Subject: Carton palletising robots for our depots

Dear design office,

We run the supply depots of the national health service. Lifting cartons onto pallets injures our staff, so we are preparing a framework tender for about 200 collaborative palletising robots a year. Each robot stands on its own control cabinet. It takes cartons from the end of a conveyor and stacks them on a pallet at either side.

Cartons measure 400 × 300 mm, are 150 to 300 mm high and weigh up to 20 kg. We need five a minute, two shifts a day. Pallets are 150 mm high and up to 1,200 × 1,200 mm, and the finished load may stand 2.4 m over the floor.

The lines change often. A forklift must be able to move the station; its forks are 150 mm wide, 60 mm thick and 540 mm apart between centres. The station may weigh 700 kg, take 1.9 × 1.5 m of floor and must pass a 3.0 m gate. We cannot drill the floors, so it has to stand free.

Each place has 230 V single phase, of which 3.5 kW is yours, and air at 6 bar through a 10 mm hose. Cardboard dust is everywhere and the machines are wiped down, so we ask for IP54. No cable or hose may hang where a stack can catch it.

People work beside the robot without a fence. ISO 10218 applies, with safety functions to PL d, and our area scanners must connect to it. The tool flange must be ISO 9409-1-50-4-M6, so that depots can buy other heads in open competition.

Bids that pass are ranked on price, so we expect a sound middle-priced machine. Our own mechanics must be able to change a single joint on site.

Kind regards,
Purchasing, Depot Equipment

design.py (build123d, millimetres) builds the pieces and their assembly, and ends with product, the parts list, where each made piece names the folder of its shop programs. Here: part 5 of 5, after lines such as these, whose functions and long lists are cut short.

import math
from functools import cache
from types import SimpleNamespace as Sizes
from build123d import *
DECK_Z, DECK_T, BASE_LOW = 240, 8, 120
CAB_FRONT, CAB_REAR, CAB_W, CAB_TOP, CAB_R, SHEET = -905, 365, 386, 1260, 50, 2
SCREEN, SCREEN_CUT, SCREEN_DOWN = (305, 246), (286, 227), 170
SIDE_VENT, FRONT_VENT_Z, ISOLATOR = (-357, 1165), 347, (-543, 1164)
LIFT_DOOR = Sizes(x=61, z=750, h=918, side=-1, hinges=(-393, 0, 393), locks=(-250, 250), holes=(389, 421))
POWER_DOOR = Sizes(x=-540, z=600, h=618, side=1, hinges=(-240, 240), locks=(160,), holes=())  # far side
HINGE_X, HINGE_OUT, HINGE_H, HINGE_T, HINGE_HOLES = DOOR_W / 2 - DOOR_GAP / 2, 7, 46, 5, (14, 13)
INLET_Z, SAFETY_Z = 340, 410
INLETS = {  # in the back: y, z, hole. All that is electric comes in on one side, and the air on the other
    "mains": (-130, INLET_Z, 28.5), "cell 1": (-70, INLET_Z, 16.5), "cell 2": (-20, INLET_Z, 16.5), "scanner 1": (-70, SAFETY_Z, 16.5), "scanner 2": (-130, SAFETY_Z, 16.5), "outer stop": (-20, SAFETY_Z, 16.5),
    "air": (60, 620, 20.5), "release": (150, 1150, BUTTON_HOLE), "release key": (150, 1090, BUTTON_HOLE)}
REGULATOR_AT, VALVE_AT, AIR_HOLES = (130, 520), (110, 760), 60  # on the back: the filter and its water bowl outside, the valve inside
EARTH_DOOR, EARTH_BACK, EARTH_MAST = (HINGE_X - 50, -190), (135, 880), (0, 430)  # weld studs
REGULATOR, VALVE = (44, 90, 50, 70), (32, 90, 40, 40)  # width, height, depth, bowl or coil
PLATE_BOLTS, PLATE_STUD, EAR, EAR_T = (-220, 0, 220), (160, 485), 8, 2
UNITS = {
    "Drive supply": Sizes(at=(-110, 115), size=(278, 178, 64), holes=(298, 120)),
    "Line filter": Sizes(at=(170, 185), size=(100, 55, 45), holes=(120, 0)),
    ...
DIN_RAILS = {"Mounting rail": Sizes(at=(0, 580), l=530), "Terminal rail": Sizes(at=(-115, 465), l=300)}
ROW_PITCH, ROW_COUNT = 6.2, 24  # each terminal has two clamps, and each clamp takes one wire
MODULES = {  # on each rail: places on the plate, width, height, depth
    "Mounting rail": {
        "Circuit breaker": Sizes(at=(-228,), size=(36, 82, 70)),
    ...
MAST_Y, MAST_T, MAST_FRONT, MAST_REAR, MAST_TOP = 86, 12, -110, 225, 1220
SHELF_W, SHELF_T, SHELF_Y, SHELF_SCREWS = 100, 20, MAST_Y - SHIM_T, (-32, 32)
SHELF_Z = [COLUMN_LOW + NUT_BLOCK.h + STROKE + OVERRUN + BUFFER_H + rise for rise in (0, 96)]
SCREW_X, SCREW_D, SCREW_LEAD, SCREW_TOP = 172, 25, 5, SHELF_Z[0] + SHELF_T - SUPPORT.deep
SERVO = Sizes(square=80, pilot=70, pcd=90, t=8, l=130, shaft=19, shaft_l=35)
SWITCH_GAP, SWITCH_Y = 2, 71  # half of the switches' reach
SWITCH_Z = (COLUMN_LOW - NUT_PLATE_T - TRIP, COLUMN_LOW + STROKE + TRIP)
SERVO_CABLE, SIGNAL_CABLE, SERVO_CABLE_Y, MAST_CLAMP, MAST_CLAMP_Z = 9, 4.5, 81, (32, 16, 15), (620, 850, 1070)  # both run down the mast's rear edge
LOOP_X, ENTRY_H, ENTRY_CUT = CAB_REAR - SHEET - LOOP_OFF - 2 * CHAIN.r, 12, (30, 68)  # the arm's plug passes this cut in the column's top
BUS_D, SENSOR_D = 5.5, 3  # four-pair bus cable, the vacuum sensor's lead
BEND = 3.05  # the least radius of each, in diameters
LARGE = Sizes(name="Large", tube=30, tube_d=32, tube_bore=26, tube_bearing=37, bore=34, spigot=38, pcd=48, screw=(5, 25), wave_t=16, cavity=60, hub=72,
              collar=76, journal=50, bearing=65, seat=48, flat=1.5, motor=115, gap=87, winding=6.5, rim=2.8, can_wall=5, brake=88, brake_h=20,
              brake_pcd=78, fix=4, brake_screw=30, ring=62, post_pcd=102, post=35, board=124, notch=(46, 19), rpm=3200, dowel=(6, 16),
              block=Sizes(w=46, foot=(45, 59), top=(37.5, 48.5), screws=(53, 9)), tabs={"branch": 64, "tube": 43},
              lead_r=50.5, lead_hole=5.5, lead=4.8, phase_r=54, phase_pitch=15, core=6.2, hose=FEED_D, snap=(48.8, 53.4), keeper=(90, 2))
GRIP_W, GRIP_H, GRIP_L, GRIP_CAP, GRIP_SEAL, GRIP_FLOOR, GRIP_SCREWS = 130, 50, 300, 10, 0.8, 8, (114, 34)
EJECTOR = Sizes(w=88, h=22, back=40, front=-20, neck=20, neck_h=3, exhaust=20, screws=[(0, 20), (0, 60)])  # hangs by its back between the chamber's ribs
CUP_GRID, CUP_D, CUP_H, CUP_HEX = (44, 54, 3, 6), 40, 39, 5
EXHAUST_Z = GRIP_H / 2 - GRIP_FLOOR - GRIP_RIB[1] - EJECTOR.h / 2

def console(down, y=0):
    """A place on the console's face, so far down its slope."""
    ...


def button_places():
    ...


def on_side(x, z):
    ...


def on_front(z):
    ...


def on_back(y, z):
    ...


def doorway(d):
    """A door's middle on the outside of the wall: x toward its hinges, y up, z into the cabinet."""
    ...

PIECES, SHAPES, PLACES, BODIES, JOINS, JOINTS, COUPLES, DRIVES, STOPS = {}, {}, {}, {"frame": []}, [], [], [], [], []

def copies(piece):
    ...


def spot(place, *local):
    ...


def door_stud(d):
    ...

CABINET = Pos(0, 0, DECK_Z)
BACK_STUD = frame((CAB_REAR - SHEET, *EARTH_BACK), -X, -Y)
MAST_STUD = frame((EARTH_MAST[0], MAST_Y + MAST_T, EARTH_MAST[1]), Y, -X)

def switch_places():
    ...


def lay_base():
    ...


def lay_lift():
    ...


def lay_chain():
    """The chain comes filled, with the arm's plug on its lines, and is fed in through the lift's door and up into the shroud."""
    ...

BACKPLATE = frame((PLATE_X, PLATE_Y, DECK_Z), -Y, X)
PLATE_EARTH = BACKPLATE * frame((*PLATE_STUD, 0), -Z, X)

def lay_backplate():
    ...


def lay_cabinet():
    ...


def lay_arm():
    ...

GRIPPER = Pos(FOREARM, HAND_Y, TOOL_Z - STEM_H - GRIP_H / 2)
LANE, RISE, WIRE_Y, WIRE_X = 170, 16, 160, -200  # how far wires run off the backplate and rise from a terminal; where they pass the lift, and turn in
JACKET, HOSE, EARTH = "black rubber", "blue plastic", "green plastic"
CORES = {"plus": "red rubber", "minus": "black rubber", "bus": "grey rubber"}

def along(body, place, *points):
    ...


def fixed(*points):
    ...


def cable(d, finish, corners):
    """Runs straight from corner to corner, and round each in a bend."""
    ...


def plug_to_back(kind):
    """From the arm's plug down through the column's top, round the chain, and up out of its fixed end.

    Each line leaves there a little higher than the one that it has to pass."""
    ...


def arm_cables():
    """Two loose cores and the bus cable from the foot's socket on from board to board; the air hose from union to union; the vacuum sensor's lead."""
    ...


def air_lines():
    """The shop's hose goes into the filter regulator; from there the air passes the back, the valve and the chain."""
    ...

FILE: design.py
def cabinet_wiring():
    """An end is the name of a unit on the backplate, or the corners that lead away from something else."""
    behind = lambda place, deep, x=0, y=0: along("frame", CABINET * place, (x, y, -deep), (x, y, -deep - 35))
    far_wall = lambda x, z: [(x, WIRE_Y, z), (WIRE_X, WIRE_Y, z)]
    isolator = lambda x, y=8: along("frame", CABINET * on_side(*ISOLATOR), (x, y, -SHEET - 62), (x, y, -CAB_W + 80))
    inlet = lambda name, x, z: fixed((CAB_REAR - 30, *INLETS[name][:2]), (x, *INLETS[name][:2]), *far_wall(x, z))
    edge, servo_z, under = MAST_REAR + MAST_CLAMP[2] / 2, SHELF_Z[1] + SHELF_T + SERVO.l - 40, MAST_CLAMP_Z[0] - 60
    servo = fixed((SCREW_X, 53, servo_z), (SCREW_X, SERVO_CABLE_Y, servo_z), (edge, SERVO_CABLE_Y, servo_z), (edge, SERVO_CABLE_Y, under), *far_wall(edge, under))
    low, high = (along("frame", at, (0, 0, 36)) + fixed((edge, SWITCH_Y, z)) for at, z in zip(switch_places(), SWITCH_Z))
    switches = [low + fixed(*far_wall(edge, SWITCH_Z[0])), high + fixed((edge, SWITCH_Y, under - 20), *far_wall(edge, under - 20))]
    coil_x, coil = CAB_REAR - SHEET - VALVE[2] / 2, VALVE_AT[1] - VALVE[1] / 2 - VALVE[3]
    valve = fixed((coil_x, VALVE_AT[0], coil + 2), (coil_x, VALVE_AT[0], coil - 35), *far_wall(coil_x, coil - 35))
    contact = lambda name, up: behind(on_back(*INLETS[name][:2]), 45, y=up)
    release = lambda name, up: contact(name, up) + fixed(*far_wall(LOOP_X, INLETS[name][1] + up))
    lug = lambda at, body="frame", out=45, lift=4.7: along(body, at, (18, 0, lift), (36, 0, lift), (36, 0, out))
    down = lambda stud: stud * Rot(0, 0, -90)
    stud, second = (lug(PLATE_EARTH * Rot(0, 0, turn), out=LANE + 40, lift=lift) for turn, lift in ((0, 3.7), (180, 4.5)))
    past_hinge = lambda d, name: lug(down(door_stud(d)), name) + along("frame", CABINET * doorway(d), (HINGE_X - 12, EARTH_DOOR[1] - 95, 46), (HINGE_X + 24, EARTH_DOOR[1] - 36, 46))
    bonded = [lug(down(BACK_STUD), out=60) + fixed(*far_wall(CAB_REAR - SHEET - 60, EARTH_BACK[1] - 36)), past_hinge(POWER_DOOR, "power door"),
              lug(down(MAST_STUD), out=WIRE_Y - MAST_Y - MAST_T) + fixed((WIRE_X, WIRE_Y, EARTH_MAST[1] - 36)),
              past_hinge(LIFT_DOOR, "lift door") + fixed((LIFT_DOOR.x - HINGE_X - 24, 60, LIFT_DOOR.z + EARTH_DOOR[1] - 36))]
    arm = {kind: run + fixed(*far_wall(run[-1][1].X, run[-1][1].Z)) for kind in CORES for run in [plug_to_back(kind)]}
    screen = lambda x: behind(console(SCREEN_DOWN), 40, x)
    stop, *buttons = button_places()
    contactors = [f"Contactor {k}" for k in (1, 2, 3)]
    chain = lambda d, colour, *ends: [(d, colour, a, b) for a, b in zip(ends, ends[1:])]
    star = lambda d, colour, middle, *ends: [(d, colour, end, middle) for end in ends]

    # mains and earth
    links = [(9, JACKET, inlet("mains", 270, INLET_Z) + fixed((WIRE_X, WIRE_Y, ISOLATOR[1])), isolator(12)), (9, JACKET, isolator(-12), "Circuit breaker")]
    for colour in ("brown plastic", "light blue plastic"):
        links += chain(3.6, colour, "Circuit breaker", "Line filter") + star(3.6, colour, "Terminal row", "Line filter", "Control supply", "Drive supply", "Lift drive")
    links += [(3.6, EARTH, inlet("mains", 255, INLET_Z + 20) + fixed((WIRE_X, WIRE_Y, DECK_Z + PLATE_STUD[1])), stud)]
    links += star(3.6, EARTH, "Terminal row", second, *bonded, "Drive supply", "Line filter", "Lift drive", "Control supply")
    # 24 V: straight from the supply for all that must drop with the mains, and from the battery for the rest
    for colour, x in (("dark blue plastic", 56), ("white plastic", 64)):
        links += star(2.4, colour, "Control supply", "Buffer battery", "Safety controller") + star(2.4, colour, "Safety controller", *contactors)
        links += star(2.4, colour, "Safety controller", *["Lift drive"] * 3)  # both channels of its torque off, and its brake
        links += star(2.4, colour, "Terminal row", "Robot controller", "IO module", "Arm converter", screen(x))
    links += [(2.4, "dark blue plastic", "Buffer battery", isolator(12, -18)), (2.4, "dark blue plastic", isolator(-12, -18), "Terminal row"), (2.4, "white plastic", "Buffer battery", "Terminal row")]
    links += star(SIGNAL_CABLE, "grey rubber", "Control supply", behind(on_side(*SIDE_VENT), 41), behind(on_front(FRONT_VENT_Z), 41))
    # 48 V for the motors
    links += chain(LARGE.core, CORES["plus"], "Drive supply", "Arm breaker", *contactors, "Brake resistor") + chain(2.4, "red plastic", "Contactor 2", "Precharge resistor", "Contactor 3")
    links += [(LARGE.core, CORES["plus"], arm["plus"], "Contactor 3")] + star(LARGE.core, CORES["minus"], "Drive supply", arm["minus"], "Brake resistor")
    # SAFE, AUX and their return; key and button lie in series between the two
    links += chain(2.4, "yellow plastic", "Arm breaker", "Brake breaker", *contactors) + star(2.4, "yellow plastic", "Terminal row", "Contactor 3", "Bus socket", "Voltage relay", release("release", 6))
    links += star(2.4, "orange plastic", "Terminal row", "Arm converter", "Bus socket", release("release key", -6)) + [(2.4, "orange plastic", contact("release key", 6), contact("release", -6))]
    links += star(2.4, "grey plastic", "Terminal row", "Arm converter", "Bus socket", "Voltage relay")
    # what the safety controller reads
    links += chain(2.4, "violet plastic", "Safety controller", *contactors, "Safety controller")
    links += star(5, "yellow rubber", "Safety controller", behind(stop, 58), inlet("scanner 1", 280, SAFETY_Z + 15), inlet("scanner 2", 265, SAFETY_Z + 30), inlet("outer stop", 305, SAFETY_Z), release("release", 0), release("release key", 0))
    links += star(SIGNAL_CABLE, "yellow rubber", "Safety controller", *switches, "Drive supply", "Arm breaker", "Voltage relay", "Bus socket")
    # buses, the lift's motor, plain inputs and outputs
    links += [(BUS_D, CORES["bus"], arm["bus"], "Bus socket"), (SERVO_CABLE, "orange rubber", servo, "Lift drive")]
    links += star(5, "green rubber", "Robot controller", "IO module", "Safety controller", "Lift drive", "Bus socket", screen(-60))
    links += star(SIGNAL_CABLE, "grey rubber", "IO module", *[behind(b, 45) for b in buttons], valve, inlet("cell 1", 295, INLET_Z + 40), inlet("cell 2", 310, INLET_Z + 55))

    strips = {name: (u.at[0], u.at[1], u.size[0] / 2, u.size[1] / 2 + 8, u.size[2] / 2) for name, u in UNITS.items()}
    strips.update({f"{name} {k + 1}" if len(u.at) > 1 else name: (x, DIN_RAILS[rail].at[1], u.size[0], u.size[1] / 2, u.size[2] / 2)
                   for rail, modules in MODULES.items() for name, u in modules.items() for k, x in enumerate(u.at)})
    ends = [end for link in links for end in link[2:]]
    clamps = []  # of the row, upper and lower by turns: neighbouring terminals of one colour are bridged
    for colour in dict.fromkeys(link[1] for link in links):
        wires = [k for k, end in enumerate(ends) if end == "Terminal row" and links[k // 2][1] == colour]
        clamps += wires + [None] * (len(wires) % 2)
    assert len(clamps) <= 2 * ROW_COUNT, "the terminal row is full"

    def lead(k, d):
        if not isinstance(ends[k], str):
            return ends[k]
        x, y, width, reach, deep = strips[ends[k]]
        row = [n for n, end in enumerate(ends) if end == ends[k]]
        (place, lower), count = (divmod(clamps.index(k), 2), ROW_COUNT) if k in clamps else ((row.index(k), 0), len(row))
        x += width * ((place + 0.5) / count - 0.5)
        start, turn = (y + (-1) ** lower * out for out in (reach, reach + max(RISE, BEND * d + 2)))
        return along("frame", BACKPLATE, (x, start, -deep), (x, turn, -deep), (x, turn, -LANE - 0.3 * k))

    return [cable(d, colour, lead(2 * k, d) + lead(2 * k + 1, d)[::-1]) for k, (d, colour, *_) in enumerate(links)]


if __name__ == "__main__":
    ORDER = lay_base() + lay_lift() + lay_backplate() + lay_cabinet() + lay_chain() + lay_arm()
    assembly = Compound(children=[
        *copies("Deck"),  # Deck
        *copies("Mast pad"),  # Mast pad
        *copies("Cross plate"),  # Cross plate
        *copies("Deck beam"),  # Deck beam
        *copies("Belly plate"),  # Belly plate
        *copies("Side skirt"),  # Side skirt
        *copies("Fork channel"),  # Fork channel
        *copies("Crossbar"),  # Crossbar
        *copies("Crossbar end"),  # Crossbar end
        *copies("Foot plate"),  # Foot plate
        *copies("Outrigger pad"),  # Outrigger pad
        *copies("Weld nut M20"),  # Weld nut M20
        *copies("Levelling foot"),  # Levelling foot
        *copies("Nut M20"),  # Nut M20
        *copies("Mast foot"),  # Mast foot
        *copies("Mast side"),  # Mast side
        *copies("Mast web"),  # Mast web
        *copies("Buffer"),  # Buffer
        *copies("Weld stud M6"),  # Weld stud M6
        *copies("Ring lug"),  # Ring lug
        *copies("Toothed washer M6"),  # Toothed washer M6
        *copies("Earth nut M6"),  # Earth nut M6
        *copies("Cap screw M16x45"),  # Cap screw M16x45
        *copies("Column"),  # Column
        *copies("Column cleat"),  # Column cleat
        *copies("Dowel 10x24"),  # Dowel 10x24
        *copies("Column top"),  # Column top
        *copies("Nut plate"),  # Nut plate
        *copies("Rail bed"),  # Rail bed
        *copies("Dowel 5x12"),  # Dowel 5x12
        *copies("Carriage"),  # Carriage
        *copies("Rail"),  # Rail
        *copies("Cap screw M6x20"),  # Cap screw M6x20
        *copies("Cap screw M12x35"),  # Cap screw M12x35
        *copies("Cap screw M6x25"),  # Cap screw M6x25
        *copies("Ball screw"),  # Ball screw
        *copies("Ball nut"),  # Ball nut
        *copies("Grease nipple"),  # Grease nipple
        *copies("Tail bearing outer ring"),  # Tail bearing outer ring
        *copies("Tail bearing inner ring"),  # Tail bearing inner ring
        *copies("Tail circlip"),  # Tail circlip
        *copies("Nut block"),  # Nut block
        *copies("Cap screw M6x45"),  # Cap screw M6x45
        *copies("Top buffer"),  # Top buffer
        *copies("Bearing shelf"),  # Bearing shelf
        *copies("Shelf shim"),  # Shelf shim
        *copies("Cap screw M8x30"),  # Cap screw M8x30
        *copies("Support housing"),  # Support housing
        *copies("Support sleeve"),  # Support sleeve
        *copies("Coupling"),  # Coupling
        *copies("Servo case"),  # Servo case
        *copies("Servo shaft"),  # Servo shaft
        *copies("Motor shelf"),  # Motor shelf
        *copies("Limit switch"),  # Limit switch
        *copies("Thin nut M12x1"),  # Thin nut M12x1
        *copies("Mast clamp"),  # Mast clamp
        *copies("Cap screw M5x25"),  # Cap screw M5x25
        *copies("Shroud"),  # Shroud
        *copies("Sunk screw M4x12"),  # Sunk screw M4x12
        *copies("Cable tray"),  # Cable tray
        *copies("Clinch nut M6"),  # Clinch nut M6
        *copies("Cap screw M6x12"),  # Cap screw M6x12
        *copies("Backplate"),  # Backplate
        *copies("Clinch nut M4"),  # Clinch nut M4
        *copies("Drive supply"),  # Drive supply
        *copies("Button screw M4x8"),  # Button screw M4x8
        *copies("Line filter"),  # Line filter
        *copies("Precharge resistor"),  # Precharge resistor
        *copies("Brake resistor"),  # Brake resistor
        *copies("Robot controller"),  # Robot controller
        *copies("Lift drive"),  # Lift drive
        *copies("Buffer battery"),  # Buffer battery
        *copies("Mounting rail"),  # Mounting rail
        *copies("Button screw M4x6"),  # Button screw M4x6
        *copies("Circuit breaker"),  # Circuit breaker
        *copies("Arm breaker"),  # Arm breaker
        *copies("Brake breaker"),  # Brake breaker
        *copies("Contactor"),  # Contactor
        *copies("Safety controller"),  # Safety controller
        *copies("Control supply"),  # Control supply
        *copies("Arm converter"),  # Arm converter
        *copies("IO module"),  # IO module
        *copies("Terminal rail"),  # Terminal rail
        *copies("Terminal row"),  # Terminal row
        *copies("Bus socket"),  # Bus socket
        *copies("Voltage relay"),  # Voltage relay
        *copies("Cap screw M8x12"),  # Cap screw M8x12
        *copies("Cabinet wall"),  # Cabinet wall
        *copies("Cabinet roof"),  # Cabinet roof
        *copies("Cabinet back"),  # Cabinet back
        *copies("Floor cleat"),  # Floor cleat
        *copies("Frame rail"),  # Frame rail
        *copies("Tall frame post"),  # Tall frame post
        *copies("Lift door gasket"),  # Lift door gasket
        *copies("Lift door"),  # Lift door
        *copies("Door pull"),  # Door pull
        *copies("Hinge wall leaf"),  # Hinge wall leaf
        *copies("Hinge door leaf"),  # Hinge door leaf
        *copies("Sunk screw M4x10"),  # Sunk screw M4x10
        *copies("Lock body"),  # Lock body
        *copies("Lock tongue"),  # Lock tongue
        *copies("Panel nut M22"),  # Panel nut M22
        *copies("Short frame post"),  # Short frame post
        *copies("Power door gasket"),  # Power door gasket
        *copies("Power door"),  # Power door
        *copies("Plate stay"),  # Plate stay
        *copies("Roof wiper"),  # Roof wiper
        *copies("Screen"),  # Screen
        *copies("Screen glass"),  # Screen glass
        *copies("Screen clamp"),  # Screen clamp
        *copies("Stop button"),  # Stop button
        *copies("Green button"),  # Green button
        *copies("Yellow button"),  # Yellow button
        *copies("Black button"),  # Black button
        *copies("Isolator plate"),  # Isolator plate
        *copies("Isolator knob"),  # Isolator knob
        *copies("Isolator block"),  # Isolator block
        *copies("Button screw M4x16"),  # Button screw M4x16
        *copies("Fan grille"),  # Fan grille
        *copies("Fan"),  # Fan
        *copies("Blanking plug"),  # Blanking plug
        *copies("Mains inlet"),  # Mains inlet
        *copies("Panel nut M28"),  # Panel nut M28
        *copies("Air inlet"),  # Air inlet
        *copies("Panel nut M20"),  # Panel nut M20
        *copies("Photocell socket"),  # Photocell socket
        *copies("Panel nut M16"),  # Panel nut M16
        *copies("Safety socket"),  # Safety socket
        *copies("Release button"),  # Release button
        *copies("Release key switch"),  # Release key switch
        *copies("Filter regulator"),  # Filter regulator
        *copies("Button screw M5x10"),  # Button screw M5x10
        *copies("Air valve"),  # Air valve
        *copies("Button screw M6x12"),  # Button screw M6x12
        *copies("Chain fixed end"),  # Chain fixed end
        *copies("Chain moving end"),  # Chain moving end
        *copies("Chain bend"),  # Chain bend
        *copies("Cable entry"),  # Cable entry
        *copies("Cap screw M5x35"),  # Cap screw M5x35
        *copies("Dowel 8x35"),  # Dowel 8x35
        *copies("Head plate"),  # Head plate
        *copies("Arm foot"),  # Arm foot
        *copies("Arm plug"),  # Arm plug
        *copies("Arm socket"),  # Arm socket
        *copies("Cap screw M3x10"),  # Cap screw M3x10
        *copies("Cable cover"),  # Cable cover
        *copies("Bright cap screw M12x55"),  # Bright cap screw M12x55
        *copies("Thumb screw"),  # Thumb screw
        *copies("Reducer 50 case"),  # Reducer 50 case
        *copies("Reducer 50 output"),  # Reducer 50 output
        *copies("Reducer 50 wave generator"),  # Reducer 50 wave generator
        *copies("Lip seal 76"),  # Lip seal 76
        *copies("Shoulder rotor shaft"),  # Shoulder rotor shaft
        *copies("Stator 115x50"),  # Stator 115x50
        *copies("Windings 115x50"),  # Windings 115x50
        *copies("Rotor 115x50"),  # Rotor 115x50
        *copies("Large bearing inner ring"),  # Large bearing inner ring
        *copies("Large bearing outer ring"),  # Large bearing outer ring
        *copies("Large tube bearing inner ring"),  # Large tube bearing inner ring
        *copies("Large tube bearing outer ring"),  # Large tube bearing outer ring
        *copies("Shoulder motor can"),  # Shoulder motor can
        *copies("Large bearing keeper"),  # Large bearing keeper
        *copies("Snap ring 50"),  # Snap ring 50
        *copies("Shoulder brake body"),  # Shoulder brake body
        *copies("Shoulder brake disc"),  # Shoulder brake disc
        *copies("Large motor encoder ring"),  # Large motor encoder ring
        *copies("Large motor encoder reader"),  # Large motor encoder reader
        *copies("Large output encoder reader"),  # Large output encoder reader
        *copies("Large drive board"),  # Large drive board
        *copies("Large heat block"),  # Large heat block
        *copies("Large gap pad"),  # Large gap pad
        *copies("Cap screw M4x30"),  # Cap screw M4x30
        *copies("Set screw M3x8"),  # Set screw M3x8
        *copies("Standoff M4x35"),  # Standoff M4x35
        *copies("Standoff M4x15"),  # Standoff M4x15
        *copies("Shoulder housing"),  # Shoulder housing
        *copies("Lip seal 200"),  # Lip seal 200
        *copies("Shoulder output flange"),  # Shoulder output flange
        *copies("Dowel 6x16"),  # Dowel 6x16
        *copies("Shoulder cable tube"),  # Shoulder cable tube
        *copies("Large output encoder ring"),  # Large output encoder ring
        *copies("Large retainer"),  # Large retainer
        *copies("Large grommet"),  # Large grommet
        *copies("Large branch tie"),  # Large branch tie
        *copies("Large tube tie"),  # Large tube tie
        *copies("O-ring 181"),  # O-ring 181
        *copies("Cap screw M8x40"),  # Cap screw M8x40
        *copies("Cap screw M10x25"),  # Cap screw M10x25
        *copies("Cone screw M3x8"),  # Cone screw M3x8
        *copies("Shoulder gasket"),  # Shoulder gasket
        *copies("Standoff M4x50"),  # Standoff M4x50
        *copies("Shoulder cap"),  # Shoulder cap
        *copies("Cap screw M4x10"),  # Cap screw M4x10
        *copies("Reducer 40 case"),  # Reducer 40 case
        *copies("Reducer 40 output"),  # Reducer 40 output
        *copies("Reducer 40 wave generator"),  # Reducer 40 wave generator
        *copies("Elbow rotor shaft"),  # Elbow rotor shaft
        *copies("Stator 115x25"),  # Stator 115x25
        *copies("Windings 115x25"),  # Windings 115x25
        *copies("Rotor 115x25"),  # Rotor 115x25
        *copies("Elbow motor can"),  # Elbow motor can
        *copies("Elbow brake body"),  # Elbow brake body
        *copies("Elbow brake disc"),  # Elbow brake disc
        *copies("Elbow housing"),  # Elbow housing
        *copies("Lip seal 146"),  # Lip seal 146
        *copies("Elbow output flange"),  # Elbow output flange
        *copies("Elbow cable tube"),  # Elbow cable tube
        *copies("O-ring 129"),  # O-ring 129
        *copies("Cap screw M6x35"),  # Cap screw M6x35
        *copies("Cap screw M8x20"),  # Cap screw M8x20
        *copies("Elbow gasket"),  # Elbow gasket
        *copies("Standoff M4x30"),  # Standoff M4x30
        *copies("Elbow cap"),  # Elbow cap
        *copies("Reducer 32 case"),  # Reducer 32 case
        *copies("Reducer 32 output"),  # Reducer 32 output
        *copies("Reducer 32 wave generator"),  # Reducer 32 wave generator
        *copies("Lip seal 44"),  # Lip seal 44
        *copies("Wrist rotor shaft"),  # Wrist rotor shaft
        *copies("Stator 70x18"),  # Stator 70x18
        *copies("Windings 70x18"),  # Windings 70x18
        *copies("Rotor 70x18"),  # Rotor 70x18
        *copies("Small bearing inner ring"),  # Small bearing inner ring
        *copies("Small bearing outer ring"),  # Small bearing outer ring
        *copies("Small tube bearing inner ring"),  # Small tube bearing inner ring
        *copies("Small tube bearing outer ring"),  # Small tube bearing outer ring
        *copies("Roll motor can"),  # Roll motor can
        *copies("Small bearing keeper"),  # Small bearing keeper
        *copies("Snap ring 30"),  # Snap ring 30
        *copies("Button screw M3x8"),  # Button screw M3x8
        *copies("Small brake body"),  # Small brake body
        *copies("Small brake disc"),  # Small brake disc
        *copies("Small motor encoder ring"),  # Small motor encoder ring
        *copies("Small motor encoder reader"),  # Small motor encoder reader
        *copies("Small output encoder reader"),  # Small output encoder reader
        *copies("Small drive board"),  # Small drive board
        *copies("Small heat block"),  # Small heat block
        *copies("Small gap pad"),  # Small gap pad
        *copies("Cap screw M3x20"),  # Cap screw M3x20
        *copies("Cap screw M3x25"),  # Cap screw M3x25
        *copies("Set screw M3x6"),  # Set screw M3x6
        *copies("Standoff M3x30"),  # Standoff M3x30
        *copies("Standoff M3x15"),  # Standoff M3x15
        *copies("Roll housing"),  # Roll housing
        *copies("Lip seal 130"),  # Lip seal 130
        *copies("Roll output flange"),  # Roll output flange
        *copies("Dowel 4x12"),  # Dowel 4x12
        *copies("Roll cable tube"),  # Roll cable tube
        *copies("Small output encoder ring"),  # Small output encoder ring
        *copies("Small retainer"),  # Small retainer
        *copies("Small grommet"),  # Small grommet
        *copies("Small branch tie"),  # Small branch tie
        *copies("Small tube tie"),  # Small tube tie
        *copies("Cap screw M6x16"),  # Cap screw M6x16
        *copies("Roll gasket"),  # Roll gasket
        *copies("Standoff M4x40"),  # Standoff M4x40
        *copies("Roll cap"),  # Roll cap
        *copies("Reducer 25 case"),  # Reducer 25 case
        *copies("Reducer 25 output"),  # Reducer 25 output
        *copies("Reducer 25 wave generator"),  # Reducer 25 wave generator
        *copies("Wrist motor can"),  # Wrist motor can
        *copies("Wrist housing"),  # Wrist housing
        *copies("Lip seal 97"),  # Lip seal 97
        *copies("Wrist output flange"),  # Wrist output flange
        *copies("Wrist cable tube"),  # Wrist cable tube
        *copies("O-ring 85"),  # O-ring 85
        *copies("Cap screw M4x20"),  # Cap screw M4x20
        *copies("Cap screw M5x16"),  # Cap screw M5x16
        *copies("Wrist gasket"),  # Wrist gasket
        *copies("Standoff M3x25"),  # Standoff M3x25
        *copies("Wrist cap"),  # Wrist cap
        *copies("Hand housing"),  # Hand housing
        *copies("Tool flange"),  # Tool flange
        *copies("Hand gasket"),  # Hand gasket
        *copies("Brow gasket"),  # Brow gasket
        *copies("Hand cap"),  # Hand cap
        *copies("Sunk screw M6x20"),  # Sunk screw M6x20
        *copies("Bright sunk screw M6x20"),  # Bright sunk screw M6x20
        *copies("Upper arm root"),  # Upper arm root
        *copies("Upper arm head"),  # Upper arm head
        *copies("Upper arm tube"),  # Upper arm tube
        *copies("Sunk screw M5x12"),  # Sunk screw M5x12
        *copies("O-ring 141"),  # O-ring 141
        *copies("Bright sunk screw M5x16"),  # Bright sunk screw M5x16
        *copies("Forearm root"),  # Forearm root
        *copies("Forearm head"),  # Forearm head
        *copies("Forearm tube"),  # Forearm tube
        *copies("Sunk screw M5x16"),  # Sunk screw M5x16
        *copies("Bright sunk screw M4x12"),  # Bright sunk screw M4x12
        *copies("Feed elbow"),  # Feed elbow
        *copies("Reducing elbow"),  # Reducing elbow
        *copies("Hose elbow"),  # Hose elbow
        *copies("Stem flange"),  # Stem flange
        *copies("Stem tube"),  # Stem tube
        *copies("Stem collar"),  # Stem collar
        *copies("Dowel 6x14"),  # Dowel 6x14
        *copies("Cap screw M6x30"),  # Cap screw M6x30
        *copies("Gripper body"),  # Gripper body
        *copies("Ejector"),  # Ejector
        *copies("Bright sunk screw M4x16"),  # Bright sunk screw M4x16
        *copies("Gripper gasket"),  # Gripper gasket
        *copies("Gripper cap"),  # Gripper cap
        *copies("Bright cap screw M5x16"),  # Bright cap screw M5x16
        *copies("Exhaust cap"),  # Exhaust cap
        *copies("Cup fitting"),  # Cup fitting
        *copies("Cup"),  # Cup
        *copies("Stem foot"),  # Stem foot
        *copies("Bright cap screw M6x20"),  # Bright cap screw M6x20
    ])
    product = {
        "name": "Collaborative carton palletizer, 20 kg, on a cabinet base",
        "yearly": 200,
        # The arm's ranges are the controller's, which also keeps the head off the cabinet and the arm. The lift works from 0 to 600, and its switches sense the
        # nut plate, without touching, only beyond that. With a carton the controller holds the tool to 2 m/s and 2 m/s2: the moment about the feet then stays
        # under 1600 of the 1830 N m that would lift one, and the tilt on the base's bearing under its rating. A carton 300 tall then asks 22 N of the outer cups,
        # and 34 of their 42 N in a stop at 4 m/s2. Each joint's turns are counted and stored, so that the cores are never wound further.
        "pieces": PIECES, "bodies": BODIES, "joins": JOINS, "joints": JOINTS, "couples": COUPLES, "stops": STOPS, "drives": DRIVES, "order": ORDER,
        "tools": [{"on": "Gripper body-1", "at": spot(GRIPPER, 0, 0, -GRIP_H / 2 - CUP_HEX - CUP_H), "payload_kg": 20}],
        # Rails. 230 V, 19 A at most: inlet, isolator, breaker C20, filter, terminal row, all in 2.5 mm2; from there drive supply, lift drive and control supply.
        #   Earth goes from the inlet to the backplate's stud and the terminal row, and from there to each mains unit, the cabinet, both doors and the mast.
        #   48 V motors, 50 A: drive supply, DC breaker, three contactors in series (two poles of each), then the chopper with its resistor and the arm. The first
        #   two stop it. The third closes 0.2 s after them, when the 10 ohm across it have charged the boards' 2.2 mF with 4.8 A at most. Two chain-rated
        #   cores of 10 mm2 (70 A) run to the plug on the arm's foot, and loop from screw terminal to screw terminal as far as the elbow; there a 15 A fuse feeds
        #   the three small joints by 1.5 mm2 (22 A). The controller keeps the sums under 50 and 15 A; breaker and fuse pass the peaks of a second.
        #   48 V SAFE, 4 A: from behind the same breaker, through the brake breaker and the third pole of each contactor; it alone feeds brake coils and gate drivers.
        #   24 V 10 A: control supply; safety controller, contactor coils, the lift drive's torque and brake inputs and the fans, none of which has the battery.
        #   24 V buffered: battery, the isolator's third pole, terminal row; controller, IO module, screen, arm converter. All are dead with the isolator off.
        #   48 V AUX, 4 A: arm converter; each board makes 3.3 V from it for its processors and encoders, which so outlive a stop or a mains cut.
        #   The bus cable has four pairs: AUX and SAFE, each with a return, CAN to the robot controller, and WATCH to the safety controller. The hand's board
        #   switches both terminators on.
        # Motors. Each joint's motor hangs on the bridge of its own board by three orange leads (large 6 mm2, 50 A, 76 A peak; small 1 mm2, 10 A, 26 A peak), and
        #   its brake on the board's two switches, pulsed to 24 V, by a red and a black; both encoders are absolute, and their readers are soldered to that board.
        #   The lift's servo, brake and encoder reach the lift drive by one orange cable.
        # Inputs and outputs. Three buttons: IO module, grey cables. Vacuum sensor: the hand's board. Safety controller,
        #   yellow cables: stop button, outer stop, stop and slow zone of two scanners, both limit switches and key with button, each in two channels; the drive supply's
        #   and the DC breaker's contacts and the relay on SAFE; and the violet loop through the three mirror contacts.
        # Monitoring. Each board's processor reports speed (motor encoder) and torque by way of the robot controller; its monitor reports them (output encoder,
        #   phase currents) on WATCH. The safety controller stops the arm if they differ or pass a limit: 250 mm/s and 110 N at the tool in the slow zone.
        # Stop. The drives have 0.5 s to slow down; then, whatever they do, the safety controller drops the contactors and the lift drive's torque and brake, and
        #   takes its permit off WATCH. Either a dead SAFE or a monitor without permit turns a bridge off and lets its brake close by spring. If the mains or
        #   the drive supply fail, the DC breaker opens or a limit switch trips, it does so at once. The valve stays as it is, so the vacuum stays; a stop on
        #   the brakes alone can still shed a carton at full speed, though not at the slow zone's. A reset needs the violet loop shut and SAFE dead.
        # Release. While the key is turned and the blue button held, they bridge AUX to SAFE, also from the battery. A monitor allows this only if SAFE comes
        #   anew on a dead motor rail: the boards short their windings as dampers and open the brake that is chosen on the screen, and the arm can be pushed away.
        # The cabinet's wires are tied into looms, and are drawn one by one
        "cables": cabinet_wiring() + arm_cables() + air_lines(),
        "show": [{"move": {"shoulder": 45, "elbow": 15, "wrist pitch": 60}, "seconds": 1.2},
                 {"move": {"lift": 320, "base": -45, "shoulder": 15, "elbow": 5, "forearm roll": 20, "wrist pitch": 20, "flange": 45}, "seconds": 1.7},
                 {"move": {"base": -90, "shoulder": 40, "elbow": 10, "forearm roll": 0, "wrist pitch": 50, "flange": 90}, "seconds": 1.2},
                 {"move": {"lift": 0, "base": 0, "shoulder": 0, "elbow": 0, "wrist pitch": 0, "flange": 0}, "seconds": 1.9}],
        "spec": {"grams": 520000,
                 "volts": 230, "watts": 3500, "mates": [["Tool flange-1", "PCD 50"]],
                 "flows": [{"of": "air", "bar": 0.6, "in": spot(GRIPPER, CUP_GRID[0], CUP_GRID[1] / 2, -GRIP_H / 2 - 20), "out": spot(GRIPPER, 0, EJECTOR.front - 5, EXHAUST_Z), "bore": 3}],
                 "loads": [{"on": "Gripper body-1", "newtons": 200, "way": [0, 0, -1]}]},
    }
